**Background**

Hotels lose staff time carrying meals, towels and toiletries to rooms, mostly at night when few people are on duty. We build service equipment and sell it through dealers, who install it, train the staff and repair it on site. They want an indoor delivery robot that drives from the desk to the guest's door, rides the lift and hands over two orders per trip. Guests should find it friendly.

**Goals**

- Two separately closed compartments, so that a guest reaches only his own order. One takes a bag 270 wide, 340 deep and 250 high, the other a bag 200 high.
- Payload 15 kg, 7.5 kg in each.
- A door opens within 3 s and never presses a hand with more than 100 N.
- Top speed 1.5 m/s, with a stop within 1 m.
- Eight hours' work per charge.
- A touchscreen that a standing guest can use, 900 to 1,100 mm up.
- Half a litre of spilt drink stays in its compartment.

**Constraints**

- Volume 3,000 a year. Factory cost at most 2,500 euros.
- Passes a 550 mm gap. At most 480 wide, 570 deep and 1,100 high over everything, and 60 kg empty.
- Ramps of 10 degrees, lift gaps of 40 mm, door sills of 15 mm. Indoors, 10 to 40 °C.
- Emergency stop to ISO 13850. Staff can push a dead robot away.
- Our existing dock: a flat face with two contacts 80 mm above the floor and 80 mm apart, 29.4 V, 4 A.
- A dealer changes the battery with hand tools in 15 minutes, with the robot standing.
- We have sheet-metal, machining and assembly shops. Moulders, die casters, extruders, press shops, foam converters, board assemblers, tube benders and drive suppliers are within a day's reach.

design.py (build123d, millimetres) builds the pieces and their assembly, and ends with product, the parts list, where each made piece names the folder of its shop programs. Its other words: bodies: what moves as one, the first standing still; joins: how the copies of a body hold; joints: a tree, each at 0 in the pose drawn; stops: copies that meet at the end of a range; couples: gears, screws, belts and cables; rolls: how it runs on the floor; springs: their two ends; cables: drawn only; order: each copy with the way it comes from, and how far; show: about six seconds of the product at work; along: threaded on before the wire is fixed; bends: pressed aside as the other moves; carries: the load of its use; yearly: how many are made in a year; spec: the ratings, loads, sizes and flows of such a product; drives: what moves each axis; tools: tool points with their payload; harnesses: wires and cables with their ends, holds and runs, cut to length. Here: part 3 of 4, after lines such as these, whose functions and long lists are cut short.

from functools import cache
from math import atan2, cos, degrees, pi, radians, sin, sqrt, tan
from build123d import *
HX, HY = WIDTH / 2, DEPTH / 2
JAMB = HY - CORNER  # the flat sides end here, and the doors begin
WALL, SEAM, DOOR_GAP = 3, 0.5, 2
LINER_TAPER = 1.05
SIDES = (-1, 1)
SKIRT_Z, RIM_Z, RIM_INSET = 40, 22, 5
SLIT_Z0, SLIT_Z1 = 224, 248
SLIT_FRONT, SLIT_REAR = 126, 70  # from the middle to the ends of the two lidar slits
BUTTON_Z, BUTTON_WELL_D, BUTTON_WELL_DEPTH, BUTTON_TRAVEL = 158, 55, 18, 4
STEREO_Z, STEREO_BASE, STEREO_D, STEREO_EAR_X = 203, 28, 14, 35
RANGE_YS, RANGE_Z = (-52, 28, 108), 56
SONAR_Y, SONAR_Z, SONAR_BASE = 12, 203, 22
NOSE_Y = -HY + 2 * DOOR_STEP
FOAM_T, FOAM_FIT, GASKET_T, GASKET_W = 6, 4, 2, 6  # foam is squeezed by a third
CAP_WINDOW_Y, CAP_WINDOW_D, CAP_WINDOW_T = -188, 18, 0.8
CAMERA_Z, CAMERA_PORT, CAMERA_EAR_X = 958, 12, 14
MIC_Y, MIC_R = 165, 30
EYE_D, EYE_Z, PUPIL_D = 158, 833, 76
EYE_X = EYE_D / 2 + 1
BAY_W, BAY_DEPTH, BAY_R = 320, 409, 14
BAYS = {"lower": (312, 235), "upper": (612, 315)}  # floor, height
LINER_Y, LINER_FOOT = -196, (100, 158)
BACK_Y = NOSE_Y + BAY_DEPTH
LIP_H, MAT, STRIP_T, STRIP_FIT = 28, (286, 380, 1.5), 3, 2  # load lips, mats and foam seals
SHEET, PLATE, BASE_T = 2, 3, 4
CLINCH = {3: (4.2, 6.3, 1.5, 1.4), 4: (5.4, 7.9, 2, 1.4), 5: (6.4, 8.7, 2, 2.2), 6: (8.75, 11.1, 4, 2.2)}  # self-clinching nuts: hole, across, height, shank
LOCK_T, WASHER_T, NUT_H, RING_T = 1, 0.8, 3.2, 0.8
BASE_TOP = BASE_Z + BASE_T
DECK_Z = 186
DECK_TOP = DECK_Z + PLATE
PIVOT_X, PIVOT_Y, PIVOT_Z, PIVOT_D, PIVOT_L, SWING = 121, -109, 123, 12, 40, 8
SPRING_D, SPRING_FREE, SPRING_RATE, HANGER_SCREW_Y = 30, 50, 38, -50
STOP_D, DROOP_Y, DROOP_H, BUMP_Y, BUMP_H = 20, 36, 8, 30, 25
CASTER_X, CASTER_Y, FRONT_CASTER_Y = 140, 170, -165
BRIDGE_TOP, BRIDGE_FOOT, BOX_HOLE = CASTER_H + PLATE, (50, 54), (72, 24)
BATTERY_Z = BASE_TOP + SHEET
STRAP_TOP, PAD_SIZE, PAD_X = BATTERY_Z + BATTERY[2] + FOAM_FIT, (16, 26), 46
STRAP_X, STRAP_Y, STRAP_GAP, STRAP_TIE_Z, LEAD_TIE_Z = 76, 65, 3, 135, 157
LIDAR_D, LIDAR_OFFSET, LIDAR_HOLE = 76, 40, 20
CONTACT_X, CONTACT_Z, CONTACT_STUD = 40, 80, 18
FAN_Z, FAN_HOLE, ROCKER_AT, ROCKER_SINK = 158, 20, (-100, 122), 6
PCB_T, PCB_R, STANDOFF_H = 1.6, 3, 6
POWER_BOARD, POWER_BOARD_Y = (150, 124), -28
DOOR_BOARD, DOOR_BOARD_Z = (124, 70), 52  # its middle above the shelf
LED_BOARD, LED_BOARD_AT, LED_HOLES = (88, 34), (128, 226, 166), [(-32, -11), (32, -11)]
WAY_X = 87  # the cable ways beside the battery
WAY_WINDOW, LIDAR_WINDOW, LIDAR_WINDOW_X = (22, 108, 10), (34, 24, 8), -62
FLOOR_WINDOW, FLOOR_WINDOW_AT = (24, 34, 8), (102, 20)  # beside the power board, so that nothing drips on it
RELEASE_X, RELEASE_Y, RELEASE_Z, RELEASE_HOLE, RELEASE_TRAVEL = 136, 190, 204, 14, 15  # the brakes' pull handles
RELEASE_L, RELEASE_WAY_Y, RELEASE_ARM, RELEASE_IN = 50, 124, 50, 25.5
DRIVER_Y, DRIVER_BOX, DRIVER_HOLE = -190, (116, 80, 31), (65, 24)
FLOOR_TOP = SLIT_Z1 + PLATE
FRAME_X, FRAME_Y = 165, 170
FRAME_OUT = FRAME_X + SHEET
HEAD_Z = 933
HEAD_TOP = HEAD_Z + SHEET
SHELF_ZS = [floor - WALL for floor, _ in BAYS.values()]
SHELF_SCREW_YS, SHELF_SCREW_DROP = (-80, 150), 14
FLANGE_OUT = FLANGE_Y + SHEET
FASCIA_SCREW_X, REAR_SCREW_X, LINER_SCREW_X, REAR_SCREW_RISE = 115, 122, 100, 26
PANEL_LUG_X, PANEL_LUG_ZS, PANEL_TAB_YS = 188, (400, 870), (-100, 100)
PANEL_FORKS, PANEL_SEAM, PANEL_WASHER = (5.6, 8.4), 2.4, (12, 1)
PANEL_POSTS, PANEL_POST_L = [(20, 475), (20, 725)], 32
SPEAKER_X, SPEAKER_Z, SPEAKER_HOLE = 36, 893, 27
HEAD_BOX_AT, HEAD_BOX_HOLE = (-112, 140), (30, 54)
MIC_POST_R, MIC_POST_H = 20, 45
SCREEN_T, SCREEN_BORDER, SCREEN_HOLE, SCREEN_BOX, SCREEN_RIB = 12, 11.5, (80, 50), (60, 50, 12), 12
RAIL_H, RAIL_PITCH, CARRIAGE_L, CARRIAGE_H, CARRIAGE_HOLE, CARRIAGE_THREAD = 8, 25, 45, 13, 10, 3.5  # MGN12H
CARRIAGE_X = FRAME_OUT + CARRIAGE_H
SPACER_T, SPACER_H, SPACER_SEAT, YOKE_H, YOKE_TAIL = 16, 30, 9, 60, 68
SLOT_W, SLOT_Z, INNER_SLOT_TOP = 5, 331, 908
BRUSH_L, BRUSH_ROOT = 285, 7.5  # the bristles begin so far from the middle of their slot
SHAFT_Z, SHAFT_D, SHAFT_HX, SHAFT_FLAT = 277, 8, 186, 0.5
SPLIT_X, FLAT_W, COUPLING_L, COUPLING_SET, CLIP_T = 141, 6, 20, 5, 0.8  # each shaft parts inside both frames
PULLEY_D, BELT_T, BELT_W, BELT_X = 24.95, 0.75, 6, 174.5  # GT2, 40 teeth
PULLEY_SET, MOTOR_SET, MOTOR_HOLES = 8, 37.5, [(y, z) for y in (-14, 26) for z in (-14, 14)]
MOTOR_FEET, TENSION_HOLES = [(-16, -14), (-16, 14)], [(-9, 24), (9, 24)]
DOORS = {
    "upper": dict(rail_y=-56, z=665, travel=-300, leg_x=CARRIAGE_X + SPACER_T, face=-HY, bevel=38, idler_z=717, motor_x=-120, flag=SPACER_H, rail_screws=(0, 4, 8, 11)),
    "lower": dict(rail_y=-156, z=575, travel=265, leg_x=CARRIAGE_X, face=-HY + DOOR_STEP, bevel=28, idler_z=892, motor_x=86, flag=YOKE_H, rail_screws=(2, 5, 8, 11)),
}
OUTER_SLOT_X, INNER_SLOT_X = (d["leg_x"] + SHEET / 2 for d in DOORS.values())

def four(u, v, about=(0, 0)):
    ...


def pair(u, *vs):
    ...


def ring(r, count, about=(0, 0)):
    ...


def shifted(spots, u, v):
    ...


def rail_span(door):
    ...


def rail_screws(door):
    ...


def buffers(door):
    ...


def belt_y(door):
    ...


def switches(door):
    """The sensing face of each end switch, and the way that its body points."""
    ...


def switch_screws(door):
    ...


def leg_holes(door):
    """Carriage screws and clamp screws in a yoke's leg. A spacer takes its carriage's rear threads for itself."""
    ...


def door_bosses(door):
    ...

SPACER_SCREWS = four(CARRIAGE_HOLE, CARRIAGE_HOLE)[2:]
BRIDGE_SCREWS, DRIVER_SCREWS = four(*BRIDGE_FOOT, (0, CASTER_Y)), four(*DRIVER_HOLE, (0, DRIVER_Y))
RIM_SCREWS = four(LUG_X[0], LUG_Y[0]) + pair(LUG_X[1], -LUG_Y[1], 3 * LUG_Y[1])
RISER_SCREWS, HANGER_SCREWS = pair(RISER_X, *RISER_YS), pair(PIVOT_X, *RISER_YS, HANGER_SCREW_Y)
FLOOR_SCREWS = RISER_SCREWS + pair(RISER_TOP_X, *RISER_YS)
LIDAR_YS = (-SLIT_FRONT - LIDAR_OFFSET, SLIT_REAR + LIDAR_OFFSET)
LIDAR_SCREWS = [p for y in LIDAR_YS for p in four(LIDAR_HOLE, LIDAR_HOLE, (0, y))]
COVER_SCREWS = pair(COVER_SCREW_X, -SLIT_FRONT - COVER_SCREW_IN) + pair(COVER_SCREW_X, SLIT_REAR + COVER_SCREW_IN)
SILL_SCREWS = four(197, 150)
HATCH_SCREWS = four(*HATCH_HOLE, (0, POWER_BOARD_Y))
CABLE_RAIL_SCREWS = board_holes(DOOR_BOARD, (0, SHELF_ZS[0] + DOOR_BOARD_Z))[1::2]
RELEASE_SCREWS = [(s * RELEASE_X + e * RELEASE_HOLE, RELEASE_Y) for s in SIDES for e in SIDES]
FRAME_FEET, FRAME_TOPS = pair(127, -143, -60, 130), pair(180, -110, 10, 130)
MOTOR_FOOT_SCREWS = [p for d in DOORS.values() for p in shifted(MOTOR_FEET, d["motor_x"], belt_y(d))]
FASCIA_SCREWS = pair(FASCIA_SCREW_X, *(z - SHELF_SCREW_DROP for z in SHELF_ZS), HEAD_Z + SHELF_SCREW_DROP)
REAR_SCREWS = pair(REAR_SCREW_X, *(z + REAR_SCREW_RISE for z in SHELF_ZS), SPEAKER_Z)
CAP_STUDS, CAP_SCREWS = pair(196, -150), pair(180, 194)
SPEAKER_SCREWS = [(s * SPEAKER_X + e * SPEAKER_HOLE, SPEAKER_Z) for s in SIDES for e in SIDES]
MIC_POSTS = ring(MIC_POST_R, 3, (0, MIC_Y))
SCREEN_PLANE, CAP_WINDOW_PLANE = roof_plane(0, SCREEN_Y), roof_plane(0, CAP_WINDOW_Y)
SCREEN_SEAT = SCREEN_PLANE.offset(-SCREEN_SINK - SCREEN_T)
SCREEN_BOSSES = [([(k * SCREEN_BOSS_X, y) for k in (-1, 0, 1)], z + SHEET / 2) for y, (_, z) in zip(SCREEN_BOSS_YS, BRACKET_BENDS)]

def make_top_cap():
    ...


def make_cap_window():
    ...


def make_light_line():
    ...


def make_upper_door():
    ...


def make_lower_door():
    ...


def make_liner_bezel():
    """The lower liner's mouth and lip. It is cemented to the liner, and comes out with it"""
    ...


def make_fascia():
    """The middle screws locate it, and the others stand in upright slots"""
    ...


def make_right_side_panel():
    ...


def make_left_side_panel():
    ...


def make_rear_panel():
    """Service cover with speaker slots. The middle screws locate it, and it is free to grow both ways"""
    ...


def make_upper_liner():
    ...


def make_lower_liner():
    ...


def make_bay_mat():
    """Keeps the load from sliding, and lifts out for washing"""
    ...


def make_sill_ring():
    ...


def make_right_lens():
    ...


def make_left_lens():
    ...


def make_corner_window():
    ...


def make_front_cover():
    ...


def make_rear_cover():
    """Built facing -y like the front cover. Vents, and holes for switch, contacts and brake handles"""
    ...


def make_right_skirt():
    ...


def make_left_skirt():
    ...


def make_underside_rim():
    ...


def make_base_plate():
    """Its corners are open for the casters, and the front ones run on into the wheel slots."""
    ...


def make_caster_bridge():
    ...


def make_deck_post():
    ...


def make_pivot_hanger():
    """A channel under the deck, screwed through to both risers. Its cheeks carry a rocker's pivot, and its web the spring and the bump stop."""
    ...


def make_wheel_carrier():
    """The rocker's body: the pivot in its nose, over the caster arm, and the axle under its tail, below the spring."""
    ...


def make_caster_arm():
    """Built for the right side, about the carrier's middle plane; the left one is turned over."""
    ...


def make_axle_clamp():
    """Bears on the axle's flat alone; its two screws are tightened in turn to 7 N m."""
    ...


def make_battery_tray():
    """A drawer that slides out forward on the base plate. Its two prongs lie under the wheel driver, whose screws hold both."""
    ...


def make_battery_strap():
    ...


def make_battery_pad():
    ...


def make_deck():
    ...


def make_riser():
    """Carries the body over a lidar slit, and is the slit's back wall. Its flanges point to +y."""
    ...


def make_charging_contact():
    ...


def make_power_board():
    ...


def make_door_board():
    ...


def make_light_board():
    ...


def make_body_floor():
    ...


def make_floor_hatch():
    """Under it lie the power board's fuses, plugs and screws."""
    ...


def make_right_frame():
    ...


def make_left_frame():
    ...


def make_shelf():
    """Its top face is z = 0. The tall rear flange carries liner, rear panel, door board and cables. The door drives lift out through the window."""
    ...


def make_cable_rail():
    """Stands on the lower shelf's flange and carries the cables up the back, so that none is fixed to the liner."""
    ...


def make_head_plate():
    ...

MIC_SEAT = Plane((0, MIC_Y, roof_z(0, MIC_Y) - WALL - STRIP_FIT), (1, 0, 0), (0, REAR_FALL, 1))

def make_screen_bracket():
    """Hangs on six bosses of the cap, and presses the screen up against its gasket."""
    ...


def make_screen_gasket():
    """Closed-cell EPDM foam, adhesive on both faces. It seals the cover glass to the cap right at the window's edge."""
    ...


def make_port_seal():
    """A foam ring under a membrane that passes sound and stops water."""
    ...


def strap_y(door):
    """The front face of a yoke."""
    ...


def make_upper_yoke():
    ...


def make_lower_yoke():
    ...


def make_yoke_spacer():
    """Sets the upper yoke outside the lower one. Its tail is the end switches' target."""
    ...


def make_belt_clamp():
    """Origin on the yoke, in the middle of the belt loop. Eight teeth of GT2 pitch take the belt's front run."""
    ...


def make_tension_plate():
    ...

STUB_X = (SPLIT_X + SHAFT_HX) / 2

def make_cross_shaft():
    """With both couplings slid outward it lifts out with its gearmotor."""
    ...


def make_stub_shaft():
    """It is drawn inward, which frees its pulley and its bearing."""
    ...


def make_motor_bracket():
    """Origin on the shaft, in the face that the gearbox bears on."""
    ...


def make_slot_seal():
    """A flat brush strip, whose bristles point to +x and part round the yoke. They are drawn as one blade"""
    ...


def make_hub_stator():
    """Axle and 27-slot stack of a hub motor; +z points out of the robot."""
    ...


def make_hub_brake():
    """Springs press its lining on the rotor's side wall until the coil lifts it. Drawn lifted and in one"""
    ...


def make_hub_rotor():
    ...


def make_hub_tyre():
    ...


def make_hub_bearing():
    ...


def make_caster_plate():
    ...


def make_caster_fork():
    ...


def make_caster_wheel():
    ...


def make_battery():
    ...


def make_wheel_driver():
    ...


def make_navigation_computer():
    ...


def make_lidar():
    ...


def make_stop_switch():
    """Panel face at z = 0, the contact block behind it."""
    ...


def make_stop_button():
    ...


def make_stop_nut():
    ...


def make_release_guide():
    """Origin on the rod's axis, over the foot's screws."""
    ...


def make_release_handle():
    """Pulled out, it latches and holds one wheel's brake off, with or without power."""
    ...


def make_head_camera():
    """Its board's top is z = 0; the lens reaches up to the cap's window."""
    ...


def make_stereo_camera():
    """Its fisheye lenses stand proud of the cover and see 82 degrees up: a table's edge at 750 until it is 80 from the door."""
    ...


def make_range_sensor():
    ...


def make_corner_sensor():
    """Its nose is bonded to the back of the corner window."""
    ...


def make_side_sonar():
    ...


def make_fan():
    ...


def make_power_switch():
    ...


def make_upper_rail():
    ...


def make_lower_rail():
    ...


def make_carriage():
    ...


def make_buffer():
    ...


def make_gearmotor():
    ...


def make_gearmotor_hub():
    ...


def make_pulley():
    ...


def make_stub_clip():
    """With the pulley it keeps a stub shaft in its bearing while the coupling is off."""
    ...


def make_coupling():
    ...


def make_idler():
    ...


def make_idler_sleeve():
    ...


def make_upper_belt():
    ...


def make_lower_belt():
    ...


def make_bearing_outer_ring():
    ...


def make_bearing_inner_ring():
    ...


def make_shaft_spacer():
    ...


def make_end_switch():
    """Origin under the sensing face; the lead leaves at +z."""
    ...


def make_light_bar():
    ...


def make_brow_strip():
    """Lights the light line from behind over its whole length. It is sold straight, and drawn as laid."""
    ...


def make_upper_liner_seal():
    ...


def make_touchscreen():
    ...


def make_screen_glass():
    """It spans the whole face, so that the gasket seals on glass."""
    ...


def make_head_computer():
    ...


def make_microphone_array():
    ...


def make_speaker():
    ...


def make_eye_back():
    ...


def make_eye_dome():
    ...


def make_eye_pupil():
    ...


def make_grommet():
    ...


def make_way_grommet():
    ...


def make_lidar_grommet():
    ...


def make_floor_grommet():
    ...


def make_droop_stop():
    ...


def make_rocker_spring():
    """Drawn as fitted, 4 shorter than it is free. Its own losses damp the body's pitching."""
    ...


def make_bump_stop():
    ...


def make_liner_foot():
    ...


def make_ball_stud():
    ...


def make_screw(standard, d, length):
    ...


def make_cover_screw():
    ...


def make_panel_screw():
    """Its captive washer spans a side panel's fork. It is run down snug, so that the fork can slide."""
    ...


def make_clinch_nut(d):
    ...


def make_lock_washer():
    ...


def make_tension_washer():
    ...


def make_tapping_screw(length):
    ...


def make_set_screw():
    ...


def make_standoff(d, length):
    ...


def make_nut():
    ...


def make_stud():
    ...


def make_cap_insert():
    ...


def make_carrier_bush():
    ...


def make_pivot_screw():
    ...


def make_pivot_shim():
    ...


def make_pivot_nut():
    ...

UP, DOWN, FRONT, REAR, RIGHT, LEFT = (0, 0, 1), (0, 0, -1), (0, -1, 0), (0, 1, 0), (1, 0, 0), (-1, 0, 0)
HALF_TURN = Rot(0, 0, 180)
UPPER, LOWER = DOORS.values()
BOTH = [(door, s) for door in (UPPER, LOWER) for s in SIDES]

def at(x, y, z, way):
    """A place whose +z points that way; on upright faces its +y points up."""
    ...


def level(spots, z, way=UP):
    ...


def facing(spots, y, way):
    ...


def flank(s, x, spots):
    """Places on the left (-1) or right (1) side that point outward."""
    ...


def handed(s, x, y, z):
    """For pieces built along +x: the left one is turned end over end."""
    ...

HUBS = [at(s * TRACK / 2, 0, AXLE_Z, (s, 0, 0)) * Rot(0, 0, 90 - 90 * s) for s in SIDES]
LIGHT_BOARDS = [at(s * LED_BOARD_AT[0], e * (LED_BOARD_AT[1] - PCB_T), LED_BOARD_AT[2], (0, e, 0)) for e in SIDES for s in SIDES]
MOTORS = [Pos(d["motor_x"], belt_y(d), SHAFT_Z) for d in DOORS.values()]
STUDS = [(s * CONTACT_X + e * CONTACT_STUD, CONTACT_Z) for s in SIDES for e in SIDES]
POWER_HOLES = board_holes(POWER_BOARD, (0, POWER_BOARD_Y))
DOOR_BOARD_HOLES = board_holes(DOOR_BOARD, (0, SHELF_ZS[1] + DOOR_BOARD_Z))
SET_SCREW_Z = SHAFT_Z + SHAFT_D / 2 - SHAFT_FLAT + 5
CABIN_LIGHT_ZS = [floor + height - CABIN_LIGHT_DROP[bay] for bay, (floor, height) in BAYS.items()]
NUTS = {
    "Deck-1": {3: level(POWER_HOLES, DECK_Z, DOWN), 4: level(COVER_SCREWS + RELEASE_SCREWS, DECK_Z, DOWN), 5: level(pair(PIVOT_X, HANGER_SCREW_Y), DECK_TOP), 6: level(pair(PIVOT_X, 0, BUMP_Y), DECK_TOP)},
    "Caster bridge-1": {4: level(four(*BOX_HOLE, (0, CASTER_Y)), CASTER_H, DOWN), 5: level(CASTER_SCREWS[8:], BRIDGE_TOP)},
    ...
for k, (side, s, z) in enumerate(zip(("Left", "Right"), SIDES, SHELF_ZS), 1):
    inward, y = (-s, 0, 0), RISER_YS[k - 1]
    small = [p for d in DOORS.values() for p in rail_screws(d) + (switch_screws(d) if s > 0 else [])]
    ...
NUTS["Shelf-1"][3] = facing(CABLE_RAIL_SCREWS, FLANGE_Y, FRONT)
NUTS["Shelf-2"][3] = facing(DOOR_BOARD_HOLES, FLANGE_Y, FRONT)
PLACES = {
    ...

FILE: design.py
    "Hub stator": HUBS,
    "Hub brake": HUBS,
    "Hub rotor": HUBS,
    "Hub tyre": HUBS,

    "Hub bearing": [hub * Pos(0, 0, z) for hub in HUBS for z in (-21, 8)],
    "Battery strap": [Pos(0, e * STRAP_Y, 0) * Rot(0, 0, 90 - 90 * s) for s in SIDES for e in SIDES],
    "Strap screw": level(four(STRAP_X, STRAP_Y), BASE_TOP + SHEET),
    "Battery pad": level(four(PAD_X, STRAP_Y), STRAP_TOP - FOAM_T),
    "Tray screw": level(DRIVER_SCREWS, BATTERY_Z + 2),
    "Release guide": level(pair(RELEASE_X, RELEASE_Y), RELEASE_Z),
    "Release handle": level(pair(RELEASE_X, RELEASE_Y), RELEASE_Z),
    "Release screw": level(RELEASE_SCREWS, DECK_TOP + 3),
    "Release grommet": level(pair(RELEASE_X, RELEASE_WAY_Y), DECK_Z),
    "Way grommet": level(pair(WAY_X, POWER_BOARD_Y), DECK_Z),
    "Lidar grommet": level([(LIDAR_WINDOW_X, y) for y in LIDAR_YS], DECK_Z),
    "Riser": [Pos(0, -SLIT_FRONT, 0), Pos(0, SLIT_REAR, 0) * HALF_TURN],
    "Riser screw": level(RISER_SCREWS, DECK_Z, DOWN) + level(FLOOR_SCREWS, FLOOR_TOP),
    "Lidar": [Pos(0, y, DECK_TOP) for y in LIDAR_YS],
    "Lidar screw": level(LIDAR_SCREWS, DECK_Z, DOWN),
    "Board standoff": level(POWER_HOLES, DECK_TOP) + facing(DOOR_BOARD_HOLES, FLANGE_OUT, REAR),
    "Board screw": level(POWER_HOLES, DECK_TOP + STANDOFF_H + PCB_T) + facing(DOOR_BOARD_HOLES, FLANGE_OUT + STANDOFF_H + PCB_T, REAR),
    "Cover standoff": level(COVER_SCREWS, DECK_TOP),
    # base covers
    "Cover screw": level(COVER_SCREWS, SLIT_Z0),
    "Rim screw": level(RIM_SCREWS, SKIRT_Z - WALL, DOWN),
    "Right lens": [Pos(), HALF_TURN],
    "Left lens": [Pos(), HALF_TURN],
    "Light board": LIGHT_BOARDS,
    "Light screw": [board * p for board in LIGHT_BOARDS for p in level(LED_HOLES, 0, DOWN)],
    "Stereo screw": facing(pair(STEREO_EAR_X, STEREO_Z), -HY + 12, REAR),
    "Range sensor": [p for s in SIDES for p in flank(s, HX, [(y, RANGE_Z) for y in RANGE_YS])],
    "Side sonar": [p for s in SIDES for p in flank(s, HX - WALL, [(SONAR_Y, SONAR_Z)])],
    "Fan screw": facing(four(FAN_HOLE, FAN_HOLE, (0, FAN_Z)), HY - 19, FRONT),
    "Charging contact": facing(pair(CONTACT_X, CONTACT_Z), HY, REAR),
    "Contact stud": facing(STUDS, HY + SHEET, FRONT),
    "Contact nut": facing(STUDS, HY - WALL, FRONT),
    "Terminal nut": facing(STUDS[1:3], HY - WALL - NUT_H - RING_T, FRONT),
    # body frame
    "Panel post": [p for s in SIDES for p in flank(s, FRAME_OUT, PANEL_POSTS)],
    "Liner foot": [p for z in SHELF_ZS for p in level(pair(*LINER_FOOT), z)],
    "Sill screw": level(SILL_SCREWS, FLOOR_TOP + WALL),
    "Hatch screw": level(HATCH_SCREWS, FLOOR_TOP + SHEET),
    "Cable rail screw": facing(CABLE_RAIL_SCREWS, FLANGE_OUT + SHEET, REAR),
    "Frame screw": level(FRAME_FEET, FLOOR_TOP + SHEET),
    "Shelf": [Pos(0, 0, z) for z in SHELF_ZS],
    "Shelf screw": [p for s in SIDES for p in flank(s, FRAME_OUT, [(y, z - SHELF_SCREW_DROP) for z in SHELF_ZS for y in SHELF_SCREW_YS])],
    "Head screw": level(FRAME_TOPS, HEAD_TOP),
    # door drives: upper left, upper right, lower left, lower right
    "Upper rail": [handed(s, FRAME_OUT, UPPER["rail_y"], sum(rail_span(UPPER)) / 2) for s in SIDES],
    "Lower rail": [handed(s, FRAME_OUT, LOWER["rail_y"], sum(rail_span(LOWER)) / 2) for s in SIDES],
    "Upper carriage": [handed(s, FRAME_OUT, UPPER["rail_y"], UPPER["z"]) for s in SIDES],
    "Lower carriage": [handed(s, FRAME_OUT, LOWER["rail_y"], LOWER["z"]) for s in SIDES],
    "Rail screw": [p for s in SIDES for d in DOORS.values() for p in flank(s, FRAME_OUT + 3.5 + LOCK_T, rail_screws(d))],
    "Rail washer": [p for s in SIDES for d in DOORS.values() for p in flank(s, FRAME_OUT + 3.5, rail_screws(d))],
    "Carriage washer": [p for d, s in BOTH for p in flank(s, d["leg_x"] + SHEET, leg_holes(d)[0])],
    "Tension washer": [p for s in SIDES for d in DOORS.values() for p in flank(s, FRAME_OUT + PLATE, shifted(TENSION_HOLES, belt_y(d), d["idler_z"]))],
    "Buffer": [p for s in SIDES for d in DOORS.values() for p in flank(s, FRAME_OUT, buffers(d))],
    "Bearing outer ring": [p for d, s in BOTH for p in flank(s, FRAME_OUT - 3.9, [(belt_y(d), SHAFT_Z)])],
    "Bearing inner ring": [p for d, s in BOTH for p in flank(s, FRAME_OUT - 3.9, [(belt_y(d), SHAFT_Z)])],
    "Shaft spacer": [p for d, s in BOTH for p in flank(s, FRAME_OUT + 1.1, [(belt_y(d), SHAFT_Z)])],
    "Stub clip": [p for d, s in BOTH for p in flank(s, FRAME_OUT - 3.9 - CLIP_T, [(belt_y(d), SHAFT_Z)])],
    "Cross shaft": [Pos(0, belt_y(d), SHAFT_Z) for d in DOORS.values()],
    "Stub shaft": [Pos(s * STUB_X, belt_y(d), SHAFT_Z) * Rot(0, 0, 90 - 90 * s) for d, s in BOTH],
    "Coupling": [Pos(s * SPLIT_X, belt_y(d), SHAFT_Z) for d, s in BOTH],
    "Coupling screw": [Pos(s * SPLIT_X + e * COUPLING_SET, belt_y(d), SET_SCREW_Z) for d, s in BOTH for e in SIDES],
    "Pulley": [Pos(s * BELT_X, belt_y(d), SHAFT_Z) * Rot(0, 0, 90 - 90 * s) for d, s in BOTH],
    "Set screw": [Pos(s * (BELT_X + PULLEY_SET), belt_y(d), SET_SCREW_Z) for d, s in BOTH] + [Pos(d["motor_x"] + MOTOR_SET, belt_y(d), SET_SCREW_Z) for d in DOORS.values()],
    "Gearmotor": MOTORS,
    "Gearmotor hub": MOTORS,
    "Motor bracket": MOTORS,
    "Motor screw": [m * p for m in MOTORS for p in flank(-1, SHEET, MOTOR_HOLES)],
    "Motor foot screw": level(MOTOR_FOOT_SCREWS, FLOOR_TOP + SHEET),
    "Tension plate": [Pos(s * FRAME_OUT, belt_y(d), d["idler_z"]) * Rot(0, 0, 90 - 90 * s) for d, s in BOTH],
    "Tension screw": [p for s in SIDES for d in DOORS.values() for p in flank(s, FRAME_OUT + PLATE + WASHER_T, shifted(TENSION_HOLES, belt_y(d), d["idler_z"]))],
    "Idler": [Pos(s * BELT_X, belt_y(d), d["idler_z"]) for d, s in BOTH],
    "Idler sleeve": [p for d, s in BOTH for p in flank(s, FRAME_OUT + PLATE, [(belt_y(d), d["idler_z"])])],
    "Idler screw": [p for d, s in BOTH for p in flank(s, FRAME_OUT + PLATE + 9, [(belt_y(d), d["idler_z"])])],
    "Upper belt": [Pos(s * BELT_X, belt_y(UPPER), SHAFT_Z) for s in SIDES],
    "Lower belt": [Pos(s * BELT_X, belt_y(LOWER), SHAFT_Z) for s in SIDES],
    "Belt clamp": [handed(s, CARRIAGE_X, belt_y(d), d["z"]) for d, s in BOTH],
    "Yoke spacer": [handed(s, CARRIAGE_X, UPPER["rail_y"], UPPER["z"]) for s in SIDES],
    "Spacer screw": [p for s in SIDES for p in flank(s, CARRIAGE_X + SPACER_SEAT, shifted(SPACER_SCREWS, UPPER["rail_y"], UPPER["z"]))],
    "Upper carriage screw": [p for s in SIDES for p in flank(s, UPPER["leg_x"] + SHEET + LOCK_T, leg_holes(UPPER)[0])],
    "Lower carriage screw": [p for s in SIDES for p in flank(s, LOWER["leg_x"] + SHEET + LOCK_T, leg_holes(LOWER)[0])],
    "Upper clamp screw": [p for s in SIDES for p in flank(s, UPPER["leg_x"] + SHEET, leg_holes(UPPER)[1])],
    "Lower clamp screw": [p for s in SIDES for p in flank(s, LOWER["leg_x"] + SHEET, leg_holes(LOWER)[1])],
    "Door screw": [p for d in DOORS.values() for p in facing(door_bosses(d), strap_y(d) + SHEET, REAR)],
    "End switch": [Pos(FRAME_OUT, y, z) * Rot(90 - 90 * way, 0, 0) for d in DOORS.values() for y, z, way in switches(d)],
    "Switch screw": [p for d in DOORS.values() for p in flank(1, FRAME_OUT + 6, switch_screws(d))],
    "Slot seal": [handed(s, OUTER_SLOT_X - BRUSH_ROOT, -JAMB + WALL, SLOT_Z + BRUSH_L / 2) for s in SIDES],  # the inner slots stay open: the shut doors cover them
    # compartments and covers
    "Liner screw": facing([p for z in SHELF_ZS for p in pair(LINER_SCREW_X, z + REAR_SCREW_RISE)], FLANGE_OUT, REAR),
    "Light bar": facing([(0, z) for z in CABIN_LIGHT_ZS], BACK_Y, FRONT),
    "Bay mat": [Pos(0, LINER_Y, floor) * Rot(LINER_TAPER, 0, 0) * Pos(0, MAT[1] / 2 + 1, 0) for floor, _ in BAYS.values()],
    "Fascia screw": facing(FASCIA_SCREWS, NOSE_Y, FRONT),
    "Panel screw": facing(pair(PANEL_LUG_X, *PANEL_LUG_ZS), FRAME_Y + 2.25, REAR),
    "Rear screw": facing(REAR_SCREWS, FLANGE_OUT + WALL, REAR),
    "Eye back": facing(pair(EYE_X, EYE_Z), -HY, FRONT),
    "Eye dome": facing(pair(EYE_X, EYE_Z), -HY, FRONT),
    "Eye pupil": facing(pair(EYE_X, EYE_Z - (EYE_D - PUPIL_D) / 2 + 6.7), -HY, FRONT),
    # head
    "Screen screw": [SCREEN_SEAT.location * p for p in level(four(*SCREEN_HOLE), -SHEET, DOWN)],
    "Screen bracket screw": [p for spots, z in SCREEN_BOSSES for p in level(spots, z - SHEET, DOWN)],
    "Camera screw": level(pair(CAMERA_EAR_X, CAP_WINDOW_Y), CAMERA_Z - 2, DOWN),
    "Bracket screw": level(four(*HEAD_BOX_HOLE, HEAD_BOX_AT), HEAD_TOP + SHEET),
    "Port seal": [MIC_SEAT.location * p for p in level(ring(MIC_R, 6), 0)],
    "Microphone standoff": level(MIC_POSTS, HEAD_TOP),
    "Microphone screw": level(MIC_POSTS, HEAD_TOP + MIC_POST_H + 2),
    "Speaker": facing(pair(SPEAKER_X, SPEAKER_Z), FLANGE_OUT, REAR),
    "Speaker screw": facing(SPEAKER_SCREWS, FLANGE_OUT + 3, REAR),
    "Grommet": level(CAP_STUDS, HEAD_Z),
    "Ball stud": level(CAP_STUDS, HEAD_TOP + 4),
    "Cap insert": level(CAP_STUDS, HEAD_TOP + 4, DOWN) + level(CAP_SCREWS, HEAD_TOP + PANEL_POST_L, DOWN),
    "Cap post": level(CAP_SCREWS, HEAD_TOP + PANEL_POST_L, DOWN),
    "Cap screw": level(CAP_SCREWS, HEAD_Z, DOWN),
}


def placed(name, piece):
    return [place * piece for place in PLACES[name]]


if __name__ == "__main__":
    button_m3x5 = make_screw("ISO7380", 3, 5)
    button_m3x6 = make_screw("ISO7380", 3, 6)
    button_m3x8 = make_screw("ISO7380", 3, 8)
    button_m3x10 = make_screw("ISO7380", 3, 10)
    button_m3x12 = make_screw("ISO7380", 3, 12)
    cap_m3x6 = make_screw("ISO4762", 3, 6)
    cap_m3x8 = make_screw("ISO4762", 3, 8)
    cap_m3x12 = make_screw("ISO4762", 3, 12)
    cap_m3x22 = make_screw("ISO4762", 3, 22)
    button_m4x6 = make_screw("ISO7380", 4, 6)
    button_m4x8 = make_screw("ISO7380", 4, 8)
    button_m4x10 = make_screw("ISO7380", 4, 10)
    button_m5x8 = make_screw("ISO7380", 5, 8)
    button_m5x12 = make_screw("ISO7380", 5, 12)
    button_m6x16 = make_screw("ISO7380", 6, 16)
    cap_m6x20 = make_screw("ISO4762", 6, 20)
    tapping_3x8 = make_tapping_screw(8)
    tapping_3x10 = make_tapping_screw(10)
    tapping_3x16 = make_tapping_screw(16)
    tapping_3x25 = make_tapping_screw(25)
    assembly = Compound(children=[
        Pos() * make_base_plate(),  # Base plate-1
        Pos() * make_battery_tray(),  # Battery tray-1
        Pos() * make_deck(),  # Deck-1
        Pos() * make_body_floor(),  # Body floor-1
        Pos() * make_right_frame(),  # Right frame-1
        Pos() * make_left_frame(),  # Left frame-1
        Pos() * make_head_plate(),  # Head plate-1
        Pos() * make_screen_bracket(),  # Screen bracket-1
        Pos() * make_upper_yoke(),  # Upper yoke-1
        Pos() * make_lower_yoke(),  # Lower yoke-1
        Pos() * make_top_cap(),  # Top cap-1
        Pos() * make_light_line(),  # Light line-1
        Pos() * make_brow_strip(),  # Brow strip-1
        CAP_WINDOW_PLANE.offset(-CAP_WINDOW_T).location * make_cap_window(),  # Cap window-1
        Pos() * make_upper_door(),  # Upper door-1
        Pos() * make_lower_door(),  # Lower door-1
        Pos() * make_fascia(),  # Fascia-1
        Pos() * make_upper_liner(),  # Upper liner-1
        Pos() * make_lower_liner(),  # Lower liner-1
        Pos() * make_upper_liner_seal(),  # Upper liner seal-1
        Pos() * make_liner_bezel(),  # Liner bezel-1
        Pos() * make_cable_rail(),  # Cable rail-1
        Pos(0, POWER_BOARD_Y, FLOOR_TOP) * make_floor_hatch(),  # Floor hatch-1
        Pos() * make_right_side_panel(),  # Right side panel-1
        Pos() * make_left_side_panel(),  # Left side panel-1
        Pos() * make_rear_panel(),  # Rear panel-1
        Pos() * make_sill_ring(),  # Sill ring-1
        Pos() * make_front_cover(),  # Front cover-1
        Pos() * make_right_skirt(),  # Right skirt-1
        Pos() * make_left_skirt(),  # Left skirt-1
        Pos() * make_underside_rim(),  # Underside rim-1
        Pos() * make_corner_window(),  # Corner window-1
        Pos() * make_corner_sensor(),  # Corner sensor-1
        HALF_TURN * make_rear_cover(),  # Rear cover-1
        Pos(0, 0, BATTERY_Z) * make_battery(),  # Battery-1
        Pos(0, CASTER_Y, 0) * make_caster_bridge(),  # Caster bridge-1
        Pos(*FLOOR_WINDOW_AT, SLIT_Z1) * make_floor_grommet(),  # Floor grommet-1
        Pos(0, DRIVER_Y, BATTERY_Z) * make_wheel_driver(),  # Wheel driver-1
        Pos(0, CASTER_Y, BRIDGE_TOP) * make_navigation_computer(),  # Navigation computer-1
        Pos(0, POWER_BOARD_Y, DECK_TOP + STANDOFF_H) * make_power_board(),  # Power board-1
        at(0, FLANGE_OUT + STANDOFF_H, SHELF_ZS[1] + DOOR_BOARD_Z, REAR) * make_door_board(),  # Door board-1
        at(0, -HY + BUTTON_WELL_DEPTH, BUTTON_Z, FRONT) * make_stop_switch(),  # Stop switch-1
        at(0, -HY + BUTTON_WELL_DEPTH, BUTTON_Z, FRONT) * make_stop_button(),  # Stop button-1
        at(0, -HY + BUTTON_WELL_DEPTH + WALL, BUTTON_Z, REAR) * make_stop_nut(),  # Stop nut-1
        at(0, -HY, STEREO_Z, FRONT) * make_stereo_camera(),  # Stereo camera-1
        at(0, HY - 9, FAN_Z, FRONT) * make_fan(),  # Fan-1
        at(ROCKER_AT[0], HY - ROCKER_SINK, ROCKER_AT[1], REAR) * make_power_switch(),  # Power switch-1
        SCREEN_SEAT.location * make_touchscreen(),  # Touchscreen-1
        SCREEN_SEAT.location * make_screen_glass(),  # Screen glass-1
        SCREEN_SEAT.offset(SCREEN_T).location * make_screen_gasket(),  # Screen gasket-1
        Pos(0, CAP_WINDOW_Y, CAMERA_Z) * make_head_camera(),  # Head camera-1
        Pos(*HEAD_BOX_AT, HEAD_TOP) * make_head_computer(),  # Head computer-1
        Pos(0, MIC_Y, HEAD_TOP + MIC_POST_H) * make_microphone_array(),  # Microphone array-1
        *placed("Clinch nut M3", make_clinch_nut(3)),  # Clinch nut M3
        *placed("Clinch nut M4", make_clinch_nut(4)),  # Clinch nut M4
        *placed("Clinch nut M5", make_clinch_nut(5)),  # Clinch nut M5
        *placed("Clinch nut M6", make_clinch_nut(6)),  # Clinch nut M6
        *placed("Caster plate", make_caster_plate()),  # Caster plate
        *placed("Caster fork", make_caster_fork()),  # Caster fork
        *placed("Caster wheel", make_caster_wheel()),  # Caster wheel
        *placed("Caster screw", button_m5x8),  # Caster screw
        *placed("Bridge screw", button_m4x8),  # Bridge screw
        *placed("Box screw", button_m4x8),  # Box screw
        *placed("Deck post", make_deck_post()),  # Deck post
        *placed("Pillar screw", button_m6x16),  # Pillar screw
        *placed("Pivot hanger", make_pivot_hanger()),  # Pivot hanger
        *placed("Hanger screw", button_m5x12),  # Hanger screw
        *placed("Pivot shim", make_pivot_shim()),  # Pivot shim
        *placed("Pivot screw", make_pivot_screw()),  # Pivot screw
        *placed("Pivot nut", make_pivot_nut()),  # Pivot nut
        *placed("Rocker spring", make_rocker_spring()),  # Rocker spring
        *placed("Bump stop", make_bump_stop()),  # Bump stop
        *placed("Droop stop", make_droop_stop()),  # Droop stop
        *placed("Caster arm", make_caster_arm()),  # Caster arm
        *placed("Arm screw", cap_m6x20),  # Arm screw
        *placed("Wheel carrier", make_wheel_carrier()),  # Wheel carrier
        *placed("Carrier bush", make_carrier_bush()),  # Carrier bush
        *placed("Axle clamp", make_axle_clamp()),  # Axle clamp
        *placed("Axle screw", cap_m6x20),  # Axle screw
        *placed("Hub stator", make_hub_stator()),  # Hub stator
        *placed("Hub brake", make_hub_brake()),  # Hub brake
        *placed("Hub rotor", make_hub_rotor()),  # Hub rotor
        *placed("Hub tyre", make_hub_tyre()),  # Hub tyre
        *placed("Hub bearing", make_hub_bearing()),  # Hub bearing
        *placed("Battery strap", make_battery_strap()),  # Battery strap
        *placed("Strap screw", button_m4x6),  # Strap screw
        *placed("Battery pad", make_battery_pad()),  # Battery pad
        *placed("Tray screw", button_m4x8),  # Tray screw
        *placed("Release guide", make_release_guide()),  # Release guide
        *placed("Release handle", make_release_handle()),  # Release handle
        *placed("Release screw", button_m4x8),  # Release screw
        *placed("Release grommet", make_floor_grommet()),  # Release grommet
        *placed("Way grommet", make_way_grommet()),  # Way grommet
        *placed("Lidar grommet", make_lidar_grommet()),  # Lidar grommet
        *placed("Riser", make_riser()),  # Riser
        *placed("Riser screw", button_m5x8),  # Riser screw
        *placed("Lidar", make_lidar()),  # Lidar
        *placed("Lidar screw", button_m3x8),  # Lidar screw
        *placed("Board standoff", make_standoff(3, STANDOFF_H)),  # Board standoff
        *placed("Board screw", button_m3x6),  # Board screw
        *placed("Cover standoff", make_standoff(4, SLIT_Z0 - WALL - DECK_TOP)),  # Cover standoff
        *placed("Cover screw", make_cover_screw()),  # Cover screw
        *placed("Rim screw", button_m4x10),  # Rim screw
        *placed("Right lens", make_right_lens()),  # Right lens
        *placed("Left lens", make_left_lens()),  # Left lens
        *placed("Light board", make_light_board()),  # Light board
        *placed("Light screw", tapping_3x8),  # Light screw
        *placed("Stereo screw", tapping_3x8),  # Stereo screw
        *placed("Range sensor", make_range_sensor()),  # Range sensor
        *placed("Side sonar", make_side_sonar()),  # Side sonar
        *placed("Fan screw", tapping_3x16),  # Fan screw
        *placed("Charging contact", make_charging_contact()),  # Charging contact
        *placed("Contact stud", make_stud()),  # Contact stud
        *placed("Contact nut", make_nut()),  # Contact nut
        *placed("Terminal nut", make_nut()),  # Terminal nut
        *placed("Panel post", make_standoff(4, PANEL_POST_L)),  # Panel post
        *placed("Liner foot", make_liner_foot()),  # Liner foot
        *placed("Sill screw", button_m3x6),  # Sill screw
        *placed("Hatch screw", button_m3x5),  # Hatch screw
        *placed("Cable rail screw", button_m3x6),  # Cable rail screw
        *placed("Frame screw", button_m5x8),  # Frame screw
        *placed("Shelf", make_shelf()),  # Shelf
        *placed("Shelf screw", button_m4x6),  # Shelf screw
        *placed("Head screw", button_m4x6),  # Head screw
        *placed("Upper rail", make_upper_rail()),  # Upper rail
        *placed("Lower rail", make_lower_rail()),  # Lower rail
        *placed("Upper carriage", make_carriage()),  # Upper carriage
        *placed("Lower carriage", make_carriage()),  # Lower carriage
        *placed("Rail screw", cap_m3x8),  # Rail screw
        *placed("Rail washer", make_lock_washer()),  # Rail washer
        *placed("Carriage washer", make_lock_washer()),  # Carriage washer
        *placed("Tension washer", make_tension_washer()),  # Tension washer
        *placed("Buffer", make_buffer()),  # Buffer
        *placed("Bearing outer ring", make_bearing_outer_ring()),  # Bearing outer ring
        *placed("Bearing inner ring", make_bearing_inner_ring()),  # Bearing inner ring
        *placed("Shaft spacer", make_shaft_spacer()),  # Shaft spacer
        *placed("Stub clip", make_stub_clip()),  # Stub clip
        *placed("Cross shaft", make_cross_shaft()),  # Cross shaft
        *placed("Stub shaft", make_stub_shaft()),  # Stub shaft
        *placed("Coupling", make_coupling()),  # Coupling
        *placed("Coupling screw", make_set_screw()),  # Coupling screw
        *placed("Pulley", make_pulley()),  # Pulley
        *placed("Set screw", make_set_screw()),  # Set screw
        *placed("Gearmotor", make_gearmotor()),  # Gearmotor
        *placed("Gearmotor hub", make_gearmotor_hub()),  # Gearmotor hub
        *placed("Motor bracket", make_motor_bracket()),  # Motor bracket
        *placed("Motor screw", button_m4x8),  # Motor screw
        *placed("Motor foot screw", button_m3x5),  # Motor foot screw
        *placed("Tension plate", make_tension_plate()),  # Tension plate
        *placed("Tension screw", button_m4x8),  # Tension screw
        *placed("Idler", make_idler()),  # Idler
        *placed("Idler sleeve", make_idler_sleeve()),  # Idler sleeve
        *placed("Idler screw", button_m3x12),  # Idler screw
        *placed("Upper belt", make_upper_belt()),  # Upper belt
        *placed("Lower belt", make_lower_belt()),  # Lower belt
        *placed("Belt clamp", make_belt_clamp()),  # Belt clamp
        *placed("Yoke spacer", make_yoke_spacer()),  # Yoke spacer
        *placed("Spacer screw", cap_m3x12),  # Spacer screw
        *placed("Upper carriage screw", cap_m3x22),  # Upper carriage screw
        *placed("Lower carriage screw", cap_m3x6),  # Lower carriage screw
        *placed("Upper clamp screw", tapping_3x25),  # Upper clamp screw
        *placed("Lower clamp screw", tapping_3x10),  # Lower clamp screw
        *placed("Door screw", tapping_3x8),  # Door screw
        *placed("End switch", make_end_switch()),  # End switch
        *placed("Switch screw", button_m3x10),  # Switch screw
        *placed("Slot seal", make_slot_seal()),  # Slot seal
        *placed("Liner screw", tapping_3x10),  # Liner screw
        *placed("Light bar", make_light_bar()),  # Light bar
        *placed("Bay mat", make_bay_mat()),  # Bay mat
        *placed("Fascia screw", button_m4x8),  # Fascia screw
        *placed("Panel screw", make_panel_screw()),  # Panel screw
        *placed("Rear screw", button_m4x8),  # Rear screw
        *placed("Eye back", make_eye_back()),  # Eye back
        *placed("Eye dome", make_eye_dome()),  # Eye dome
        *placed("Eye pupil", make_eye_pupil()),  # Eye pupil
        *placed("Screen screw", button_m3x6),  # Screen screw
        *placed("Screen bracket screw", tapping_3x10),  # Screen bracket screw
        *placed("Camera screw", tapping_3x10),  # Camera screw
        *placed("Bracket screw", button_m4x6),  # Bracket screw
        *placed("Port seal", make_port_seal()),  # Port seal
        *placed("Microphone standoff", make_standoff(3, MIC_POST_H)),  # Microphone standoff
        *placed("Microphone screw", button_m3x6),  # Microphone screw
        *placed("Speaker", make_speaker()),  # Speaker
        *placed("Speaker screw", button_m3x8),  # Speaker screw
        *placed("Grommet", make_grommet()),  # Grommet
        *placed("Ball stud", make_ball_stud()),  # Ball stud
        *placed("Cap insert", make_cap_insert()),  # Cap insert
        *placed("Cap post", make_standoff(4, PANEL_POST_L)),  # Cap post
        *placed("Cap screw", button_m4x8),  # Cap screw
    ])


# ---------------------------------------------------------------- the product
def copies(name, *numbers):
    """Those copies of a piece, or all of them."""
    return [f"{name}-{n}" for n in numbers or range(1, len(PLACES[name]) + 1)]

def share(name, k, parts=2):
    """The k-th of equal shares of a piece's copies, counted from 1."""
    each = len(PLACES[name]) // parts
    return copies(name)[(k - 1) * each : k * each]


def nuts_in(sheet):
    """The copies of a sheet piece's clinch nuts, each with the way that it comes from."""
    found = []
    for d in CLINCH:
        owners = [owner for owner, nuts in NUTS.items() for _ in nuts.get(d, [])]
        for nut, owner, place in zip(copies(f"Clinch nut M{d}"), owners, PLACES[f"Clinch nut M{d}"]):
            if owner == sheet:
                found.append((nut, tuple(round(v) for v in place.z_axis.direction)))
    return found


def carriage_washers(door, *sides):
    owners = [(d, s) for d, s in BOTH for _ in leg_holes(d)[0]]
    return [washer for washer, (d, s) in zip(copies("Carriage washer"), owners) if d is door and s in sides]


def made(material, finish, *names, **more):
    return {name: {"folder": name.lower().replace(" ", "_"), "material": material, "finish": finish, **more} for name in names}


def unit(what, finish, material, grams, **more):
    return {"bought": what, "finish": finish, "material": material, "grams": grams, **more}


def standard(what, *names):
    return {name: {"bought": what} for name in names}


def thread(d, a, b, male=False):
    return {"male": male, "d": d, "pitch": {3: 0.5, 4: 0.7, 5: 0.8, 6: 1, 10: 1.5, 22: 1}[d], "from": a, "to": b}


def standoff(d, length):
    threads = [thread(d, (0, 0, 0), (0, 0, -5), True), thread(d, (0, 0, length), (0, 0, max(length - 2.5 * d, 1)))]
    return unit(f"hexagon spacer M{d} x {length}, male-female", "brass", "brass C360", round(0.075 * d * length, 1), threads=threads)


WHITE, BLACK, GREY, DARK_COAT = "#f1f1f3 plastic", "black plastic", "#55585c plastic", "#26272a paint"
STEEL, GALVANISED, ALUMINIUM = "mild steel S235", "galvanised steel DX51D", "aluminium 6061-T6"
SHAFTING, ALUMINIUM_SHEET = "hardened shaft steel", "aluminium 5052-H32"
HUB_MOTOR = "servo hub motor 6.5 inch, 24 V 200 W, 6 N m, 15 N m peak, with Hall sensors, magnetic encoder and spring-applied brake 6 N m with cable hand release"
RELEASE = "latching T-handle pull control, 15 mm stroke, with Bowden cable, sheath 207 mm"
CASTER = "swivel castor 75 mm, polyurethane, ball race, 50 kg"
GEARMOTOR = "worm gear motor 24 V 20 W, 1.15 A, 40:1, 90 rpm, 1 N m, hollow shaft 8, Hall encoder, hand release"
STOP = "emergency stop switch 22 mm, latching, 2 NC, 30 V 3 A"
SCREEN = "touchscreen 10.1 inch, 1920 x 1080, bonded cover glass, USB-C, 5 V 5 W"
IDLER = "GT2 idler pulley, 40 teeth, with ball bearing"
EYE = f"self-adhesive wiggle eye {EYE_D} mm"
GUIDES = {name: f"linear guide MGN12H, rail {abs(d['travel']) + CARRIAGE_L} mm" for name, d in DOORS.items()}
BELTS = {name: f"toothed belt GT2 x {BELT_W}, endless, {2 * (d['idler_z'] - SHAFT_Z) + 80} mm" for name, d in DOORS.items()}
CARRIAGE_THREADS = [thread(3, (CARRIAGE_H, y, z), (CARRIAGE_H - CARRIAGE_THREAD, y, z)) for y, z in four(CARRIAGE_HOLE, CARRIAGE_HOLE)]
BUFFER_STUD = [thread(6, (0, 0, 0), (0, 0, -10), True)]

PIECES = {
    **made("PC-ABS", WHITE, "Top cap", "Upper door", "Lower door"),
    **made("PC-ABS V0", WHITE, "Front cover", "Rear cover", "Right skirt", "Left skirt"),
    **made("ABS", WHITE, "Fascia", "Right side panel", "Left side panel", "Rear panel", "Sill ring"),
    **made("ABS", "#e6e4ea plastic", "Upper liner", "Lower liner", "Liner bezel"),
    **made("PP", BLACK, "Underside rim"),
    **made("acrylic", "#8fd4ff plastic", "Light line"),
    **made("PC", "#a9dcff plastic", "Right lens", "Left lens"),
    **made("PC", "#3a3c42 plastic", "Corner window", "Cap window"),
    **made("PA6", BLACK, "Belt clamp"),
    **made(STEEL, DARK_COAT, "Base plate", "Caster bridge"),
    **made(ALUMINIUM_SHEET, DARK_COAT, "Deck"),
    **made(STEEL, "#c9cacd paint", "Riser", "Body floor"),
    **made(STEEL, "zinc steel", "Pivot hanger", "Caster arm", "Axle clamp", "Tension plate"),
    **made(GALVANISED, "zinc steel", "Battery tray", "Battery strap", "Shelf", "Motor bracket", "Upper yoke", "Lower yoke"),
    **made(ALUMINIUM_SHEET, "aluminium", "Right frame", "Left frame", "Head plate", "Screen bracket", "Floor hatch", "Cable rail"),
    **made(ALUMINIUM, "aluminium", "Deck post", "Wheel carrier", "Yoke spacer"),
    **made(SHAFTING, "steel", "Cross shaft", "Stub shaft"),
    **made("silicone", "grey rubber", "Bay mat"),
    **made("foam", "black rubber", "Screen gasket", "Battery pad"),
    **made("brass C260", "nickel", "Charging contact"),
    **made("FR4", "green plastic", "Power board", "Door board", "Light board"),
    "Hub stator": unit(HUB_MOTOR, "steel", "steel C45", 1150),
    "Hub brake": unit(HUB_MOTOR, "zinc steel", "steel C45", 500),
    "Hub rotor": unit(HUB_MOTOR, "#6b6d70 paint", "aluminium A380", 1100),
    "Hub tyre": unit(HUB_MOTOR, "black rubber", "rubber", 400),
    "Hub bearing": unit(HUB_MOTOR, "steel", "bearing steel 100Cr6", 39),
    "Caster plate": unit(CASTER, "zinc steel", STEEL, 110),
    "Caster fork": unit(CASTER, "zinc steel", STEEL, 140),
    "Caster wheel": unit(CASTER, GREY, "PA6", 100),
    "Carrier bush": unit("flanged polymer plain bearing 12 x 14 x 12", GREY, "acetal (POM)", 1),
    "Pivot screw": unit("shoulder screw ISO 7379, 12 x 40, M10", "blackened steel", "alloy steel 42CrMo4", 61, threads=[thread(10, (0, 0, -PIVOT_L), (0, 0, -PIVOT_L - 16), True)]),
    "Pivot shim": unit("shim ring DIN 988, 12 x 18 x 1.5", "steel", "steel C45", 1.6),
    "Droop stop": unit(f"rubber buffer {STOP_D} x {DROOP_H} with M6 stud", "black rubber", "rubber", 8, threads=BUFFER_STUD),
    "Bump stop": unit(f"rubber buffer {STOP_D} x {BUMP_H} with M6 stud", "black rubber", "rubber", 14, threads=BUFFER_STUD),
    "Rocker spring": unit(f"cellular polyurethane spring buffer {SPRING_D} x {SPRING_FREE}, {SPRING_RATE} N/mm, with M6 stud", "#d8c48a rubber", "foam", 26, threads=BUFFER_STUD),
    "Release guide": unit(RELEASE, "zinc steel", "zinc", 55),
    "Release handle": unit(RELEASE, GREY, "PA6", 16),
    "Battery": unit("lithium-ion battery pack 25.9 V 25 Ah, 30 A continuous, with protection board (trips at 60 A after 1 s) on CAN, thermistor and 35 A fuse", "#2563b0 plastic", "ABS", 4800),
    "Wheel driver": unit("two-channel servo driver 24 V, input limited to 18 A, CAN, with logic supply and quick-stop input", "#303236 paint", ALUMINIUM, 420),
    "Navigation computer": unit("navigation computer 12 V 15 W", "#303236 paint", ALUMINIUM, 520),
    "Lidar": unit("time-of-flight lidar, 25 m, 5 V 2 W", BLACK, "PC", 190, threads=[thread(3, (x, y, 0), (x, y, 7)) for x, y in four(LIDAR_HOLE, LIDAR_HOLE)]),
    "Stop switch": unit(STOP, "#b9bbbf plastic", "PA6", 30, threads=[thread(22, (0, 0, 0), (0, 0, -32), True)]),
    "Stop button": unit(STOP, "#c4182a plastic", "PA6", 8),
    "Stop nut": unit("panel nut M22 x 1", "nickel", "brass C360", 7, threads=[thread(22, (0, 0, 0), (0, 0, 4))]),
    "Stereo camera": unit("fisheye stereo depth camera, 165 degree view, USB, 5 V 2 W", BLACK, "ABS", 25),
    "Head camera": unit("wide-angle camera module, 150 degree view, USB, 5 V 1 W", BLACK, "ABS", 8),
    "Range sensor": unit("time-of-flight range sensor 5 V 0.1 W, self-adhesive bezel", "#9a9ca0 plastic", "ABS", 3),
    "Corner sensor": unit("infrared foot sensor 5 V 0.1 W", BLACK, "ABS", 2),
    "Side sonar": unit("ultrasonic sensor pair 5 V 0.3 W with three range sensor ports", BLACK, "ABS", 16),
    "Fan": unit("fan 50 x 10, 12 V 1 W", BLACK, "PBT-GF30", 18),
    "Power switch": {"bought": "SWITCH rocker", "finish": BLACK},
    "Upper rail": unit(GUIDES["upper"], "steel", "bearing steel 100Cr6", 224),
    "Lower rail": unit(GUIDES["lower"], "steel", "bearing steel 100Cr6", 198),
    "Upper carriage": unit(GUIDES["upper"], "steel", "bearing steel 100Cr6", 54, threads=CARRIAGE_THREADS),
    "Lower carriage": unit(GUIDES["lower"], "steel", "bearing steel 100Cr6", 54, threads=CARRIAGE_THREADS),
    "Buffer": unit("rubber buffer 10 x 10 with M4 stud", "black rubber", "rubber", 2, threads=[thread(4, (0, 0, 0), (0, 0, -4), True)]),
    "Gearmotor": unit(GEARMOTOR, "zinc steel", "zinc", 340, threads=[thread(4, (0, y, z), (8, y, z)) for y, z in MOTOR_HOLES]),
    "Gearmotor hub": unit(GEARMOTOR, "steel", "steel C45", 40, threads=[thread(4, (MOTOR_SET, 0, 9), (MOTOR_SET, 0, 3.5))]),
    "Pulley": unit("GT2 toothed pulley, 40 teeth, bore 8", "aluminium", ALUMINIUM, 15, threads=[thread(4, (PULLEY_SET, 0, 9), (PULLEY_SET, 0, 3.5))]),
    "Coupling": unit(f"rigid shaft coupling, bore 8, 18 x {COUPLING_L}", "aluminium", ALUMINIUM, 11, threads=[thread(4, (x, 0, 9), (x, 0, 3.5)) for x, _ in pair(COUPLING_SET, 0)]),
    "Idler": unit(IDLER, "aluminium", ALUMINIUM, 11),
    "Idler sleeve": unit(IDLER, "steel", "bearing steel 100Cr6", 3),
    "Upper belt": unit(BELTS["upper"], "black rubber", "rubber CR", 8),
    "Lower belt": unit(BELTS["lower"], "black rubber", "rubber CR", 11),
    "Bearing outer ring": unit("flanged ball bearing F688ZZ", "steel", "bearing steel 100Cr6", 3),
    "Bearing inner ring": unit("flanged ball bearing F688ZZ", "steel", "bearing steel 100Cr6", 1.4),
    "Shaft spacer": unit("spacer ring 8.1 x 10.4 x 2.2", "steel", "stainless steel 304", 0.6),
    "Stub clip": unit("radial grip ring for a plain shaft of 8, self-locking", "blackened steel", "spring steel", 0.2, flexible=True),
    "End switch": unit("flat inductive proximity switch, all metals, 5 mm, 12 V NPN", "#d9a520 plastic", "ABS", 12),
    "Light bar": unit("self-adhesive LED bar 200 mm, 12 V 1 W", "#f4faff plastic", "PC", 9),
    "Brow strip": unit("self-adhesive flexible LED filament strip 2 x 500 mm, 12 V 1 W", "#f4faff plastic", "silicone", 3),
    "Slot seal": unit(f"self-adhesive flat brush strip, nylon bristles 9 mm, {BRUSH_L} mm", BLACK, "PA6", 4, flexible=True),
    "Upper liner seal": unit(f"self-adhesive closed-cell EPDM foam strip 3 x 3, {2 * (BAY_W + BAYS['upper'][1]) - 10} mm", "black rubber", "foam", 1.5),
    "Touchscreen": unit(SCREEN, BLACK, "ABS", 405, threads=[thread(3, (x, y, 0), (x, y, 6)) for x, y in four(*SCREEN_HOLE)]),
    "Screen glass": unit(SCREEN, "#56b4ff plastic", "glass", 95),
    "Head computer": unit("Android computer with amplifier, Wi-Fi, 4G and lift radio, 12 V 8 W", "#303236 paint", ALUMINIUM, 280),
    "Microphone array": unit("six-microphone array, USB, 5 V 0.5 W", "green paint", "FR4", 20),
    "Speaker": unit("boxed loudspeaker 4 ohm 3 W", BLACK, "ABS", 45),
    "Eye back": unit(EYE, "#fafafa plastic", "PET", 20),
    "Eye dome": unit(EYE, "clear", "PET", 16),
    "Eye pupil": unit(EYE, BLACK, "PET", 5, rattles=True),
    "Grommet": unit("rubber grommet 4.6 x 10 x 2", "black rubber", "rubber", 0.5),
    "Way grommet": unit("rubber grommet strip for 3 mm plate, 245 mm", "black rubber", "rubber", 3),
    "Lidar grommet": unit("rubber grommet strip for 3 mm plate, 102 mm", "black rubber", "rubber", 1.2),
    "Floor grommet": unit("rubber grommet strip for 3 mm plate, 102 mm", "black rubber", "rubber", 1.2),
    "Release grommet": unit("rubber grommet strip for 3 mm plate, 102 mm", "black rubber", "rubber", 1.2),
    "Port seal": unit("acoustic vent, ePTFE membrane IP67 on a closed-cell foam washer 9 x 2.5 x 3, self-adhesive", "black rubber", "foam", 0.02),
    "Liner foot": unit("self-adhesive rubber bumper 12.7 x 6.4", "black rubber", "rubber", 1),
    **{f"Clinch nut M{d}": unit(f"self-clinching nut M{d}, knurled, shank {shank}", "zinc steel", "steel C45", {3: 0.3, 4: 0.7, 5: 0.9, 6: 2.6}[d], threads=[thread(d, (0, 0, -shank), (0, 0, height))]) for d, (_, _, height, shank) in CLINCH.items()},
    "Panel post": standoff(4, PANEL_POST_L),
    "Cap post": standoff(4, PANEL_POST_L),
    "Rail washer": unit("spring lock washer DIN 7980, 3", "blackened steel", "spring steel", 0.1),
    "Carriage washer": unit("spring lock washer DIN 7980, 3", "blackened steel", "spring steel", 0.1),
    "Ball stud": unit("ball stud with M4 thread", "zinc steel", STEEL, 3, threads=[thread(4, (0, 0, 0), (0, 0, 5), True)]),
    "Cap insert": unit("heat-set insert M4 x 6, knurls 6.3, for a 5.6 hole", "brass", "brass C360", 0.8, threads=[thread(4, (0, 0, 0), (0, 0, -6))]),
    "Contact stud": unit("self-clinching stud M4 x 15, ribbed head 5.8, for a 4.0 hole", "nickel", "steel C45", 1.5, threads=[thread(4, (0, 0, SHEET), (0, 0, 15), True)]),
    "Board standoff": standoff(3, STANDOFF_H),
    "Microphone standoff": standoff(3, MIC_POST_H),
    "Cover standoff": standoff(4, SLIT_Z0 - WALL - DECK_TOP),
    # Machine screws without a lock washer have a nylon locking patch, which is not drawn
    **standard("ISO7380 M3x5", "Motor foot screw", "Hatch screw"),
    **standard("ISO7380 M3x6", "Board screw", "Screen screw", "Microphone screw", "Sill screw", "Cable rail screw"),
    **standard("ISO7380 M3x8", "Lidar screw", "Speaker screw"),
    **standard("ISO7380 M3x10", "Switch screw"),
    **standard("ISO7380 M3x12", "Idler screw"),
    **standard("ISO4762 M3x6", "Lower carriage screw"),
    **standard("ISO4762 M3x8", "Rail screw"),
    **standard("ISO4762 M3x12", "Spacer screw"),
    **standard("ISO4762 M3x22", "Upper carriage screw"),
    **standard("ISO7380 M4x6", "Strap screw", "Shelf screw", "Head screw", "Bracket screw"),
    "Panel screw": unit("button head screw M4 x 8 with captive large washer 12 x 1", "blackened steel", "bolt steel 23MnB4", 1.9, threads=[thread(4, (0, 0, 0), (0, 0, PANEL_WASHER[1] - 8), True)]),
    **standard("ISO7380 M4x8", "Box screw", "Tray screw", "Release screw", "Bridge screw", "Tension screw", "Motor screw", "Fascia screw", "Rear screw", "Cap screw"),
    **standard("ISO7380 M4x10", "Rim screw"),
    **standard("ISO7380 M5x8", "Caster screw", "Riser screw", "Frame screw"),
    **standard("ISO7380 M5x12", "Hanger screw"),
    **standard("ISO7380 M6x16", "Pillar screw"),
    **standard("ISO4762 M6x20", "Axle screw", "Arm screw"),
    **standard("TAPPING 3x8", "Light screw", "Stereo screw", "Door screw"),
    **standard("TAPPING 3x10", "Liner screw", "Lower clamp screw", "Screen bracket screw", "Camera screw"),
    **standard("TAPPING 3x16", "Fan screw"),
    **standard("TAPPING 3x25", "Upper clamp screw"),
    **standard("ISO4026 M4x5", "Set screw", "Coupling screw"),
    **standard("ISO4032 M4", "Contact nut", "Terminal nut"),
    **standard("ISO7040 M10", "Pivot nut"),
    **standard("ISO7089 M4", "Tension washer"),
    **standard("ISO4017 M4x8", "Cover screw"),  # a spanner reaches them through the lidar slits
}

BODIES = {"chassis": ["Base plate-1"], "stop button": ["Stop button-1"]}
JOINTS = [{"name": "stop button", "type": "slide", "on": "chassis", "moves": "stop button", "at": (0, -HY + BUTTON_WELL_DEPTH, BUTTON_Z), "axis": REAR, "range": [0, BUTTON_TRAVEL], "holds_by": ["Stop switch-1", "Stop button-1"]}]
STOPS = [{"joint": "stop button", "at": BUTTON_TRAVEL, "between": ["Stop button-1", "Stop switch-1"]}]
JOINS, COUPLES, DRIVES, WHEELS, CABLES, SPRINGS = [], [], [], [], [], []


def hinge(name, on, point, axis, members, **more):
    BODIES[name] = members
    JOINTS.append({"name": name, "type": "hinge", "on": on, "moves": name, "at": point, "axis": axis, **more})


def slide(name, point, travel, members):
    BODIES[name] = members
    JOINTS.append({"name": name, "type": "slide", "on": "chassis", "moves": name, "at": point, "axis": UP, "range": sorted(travel)})
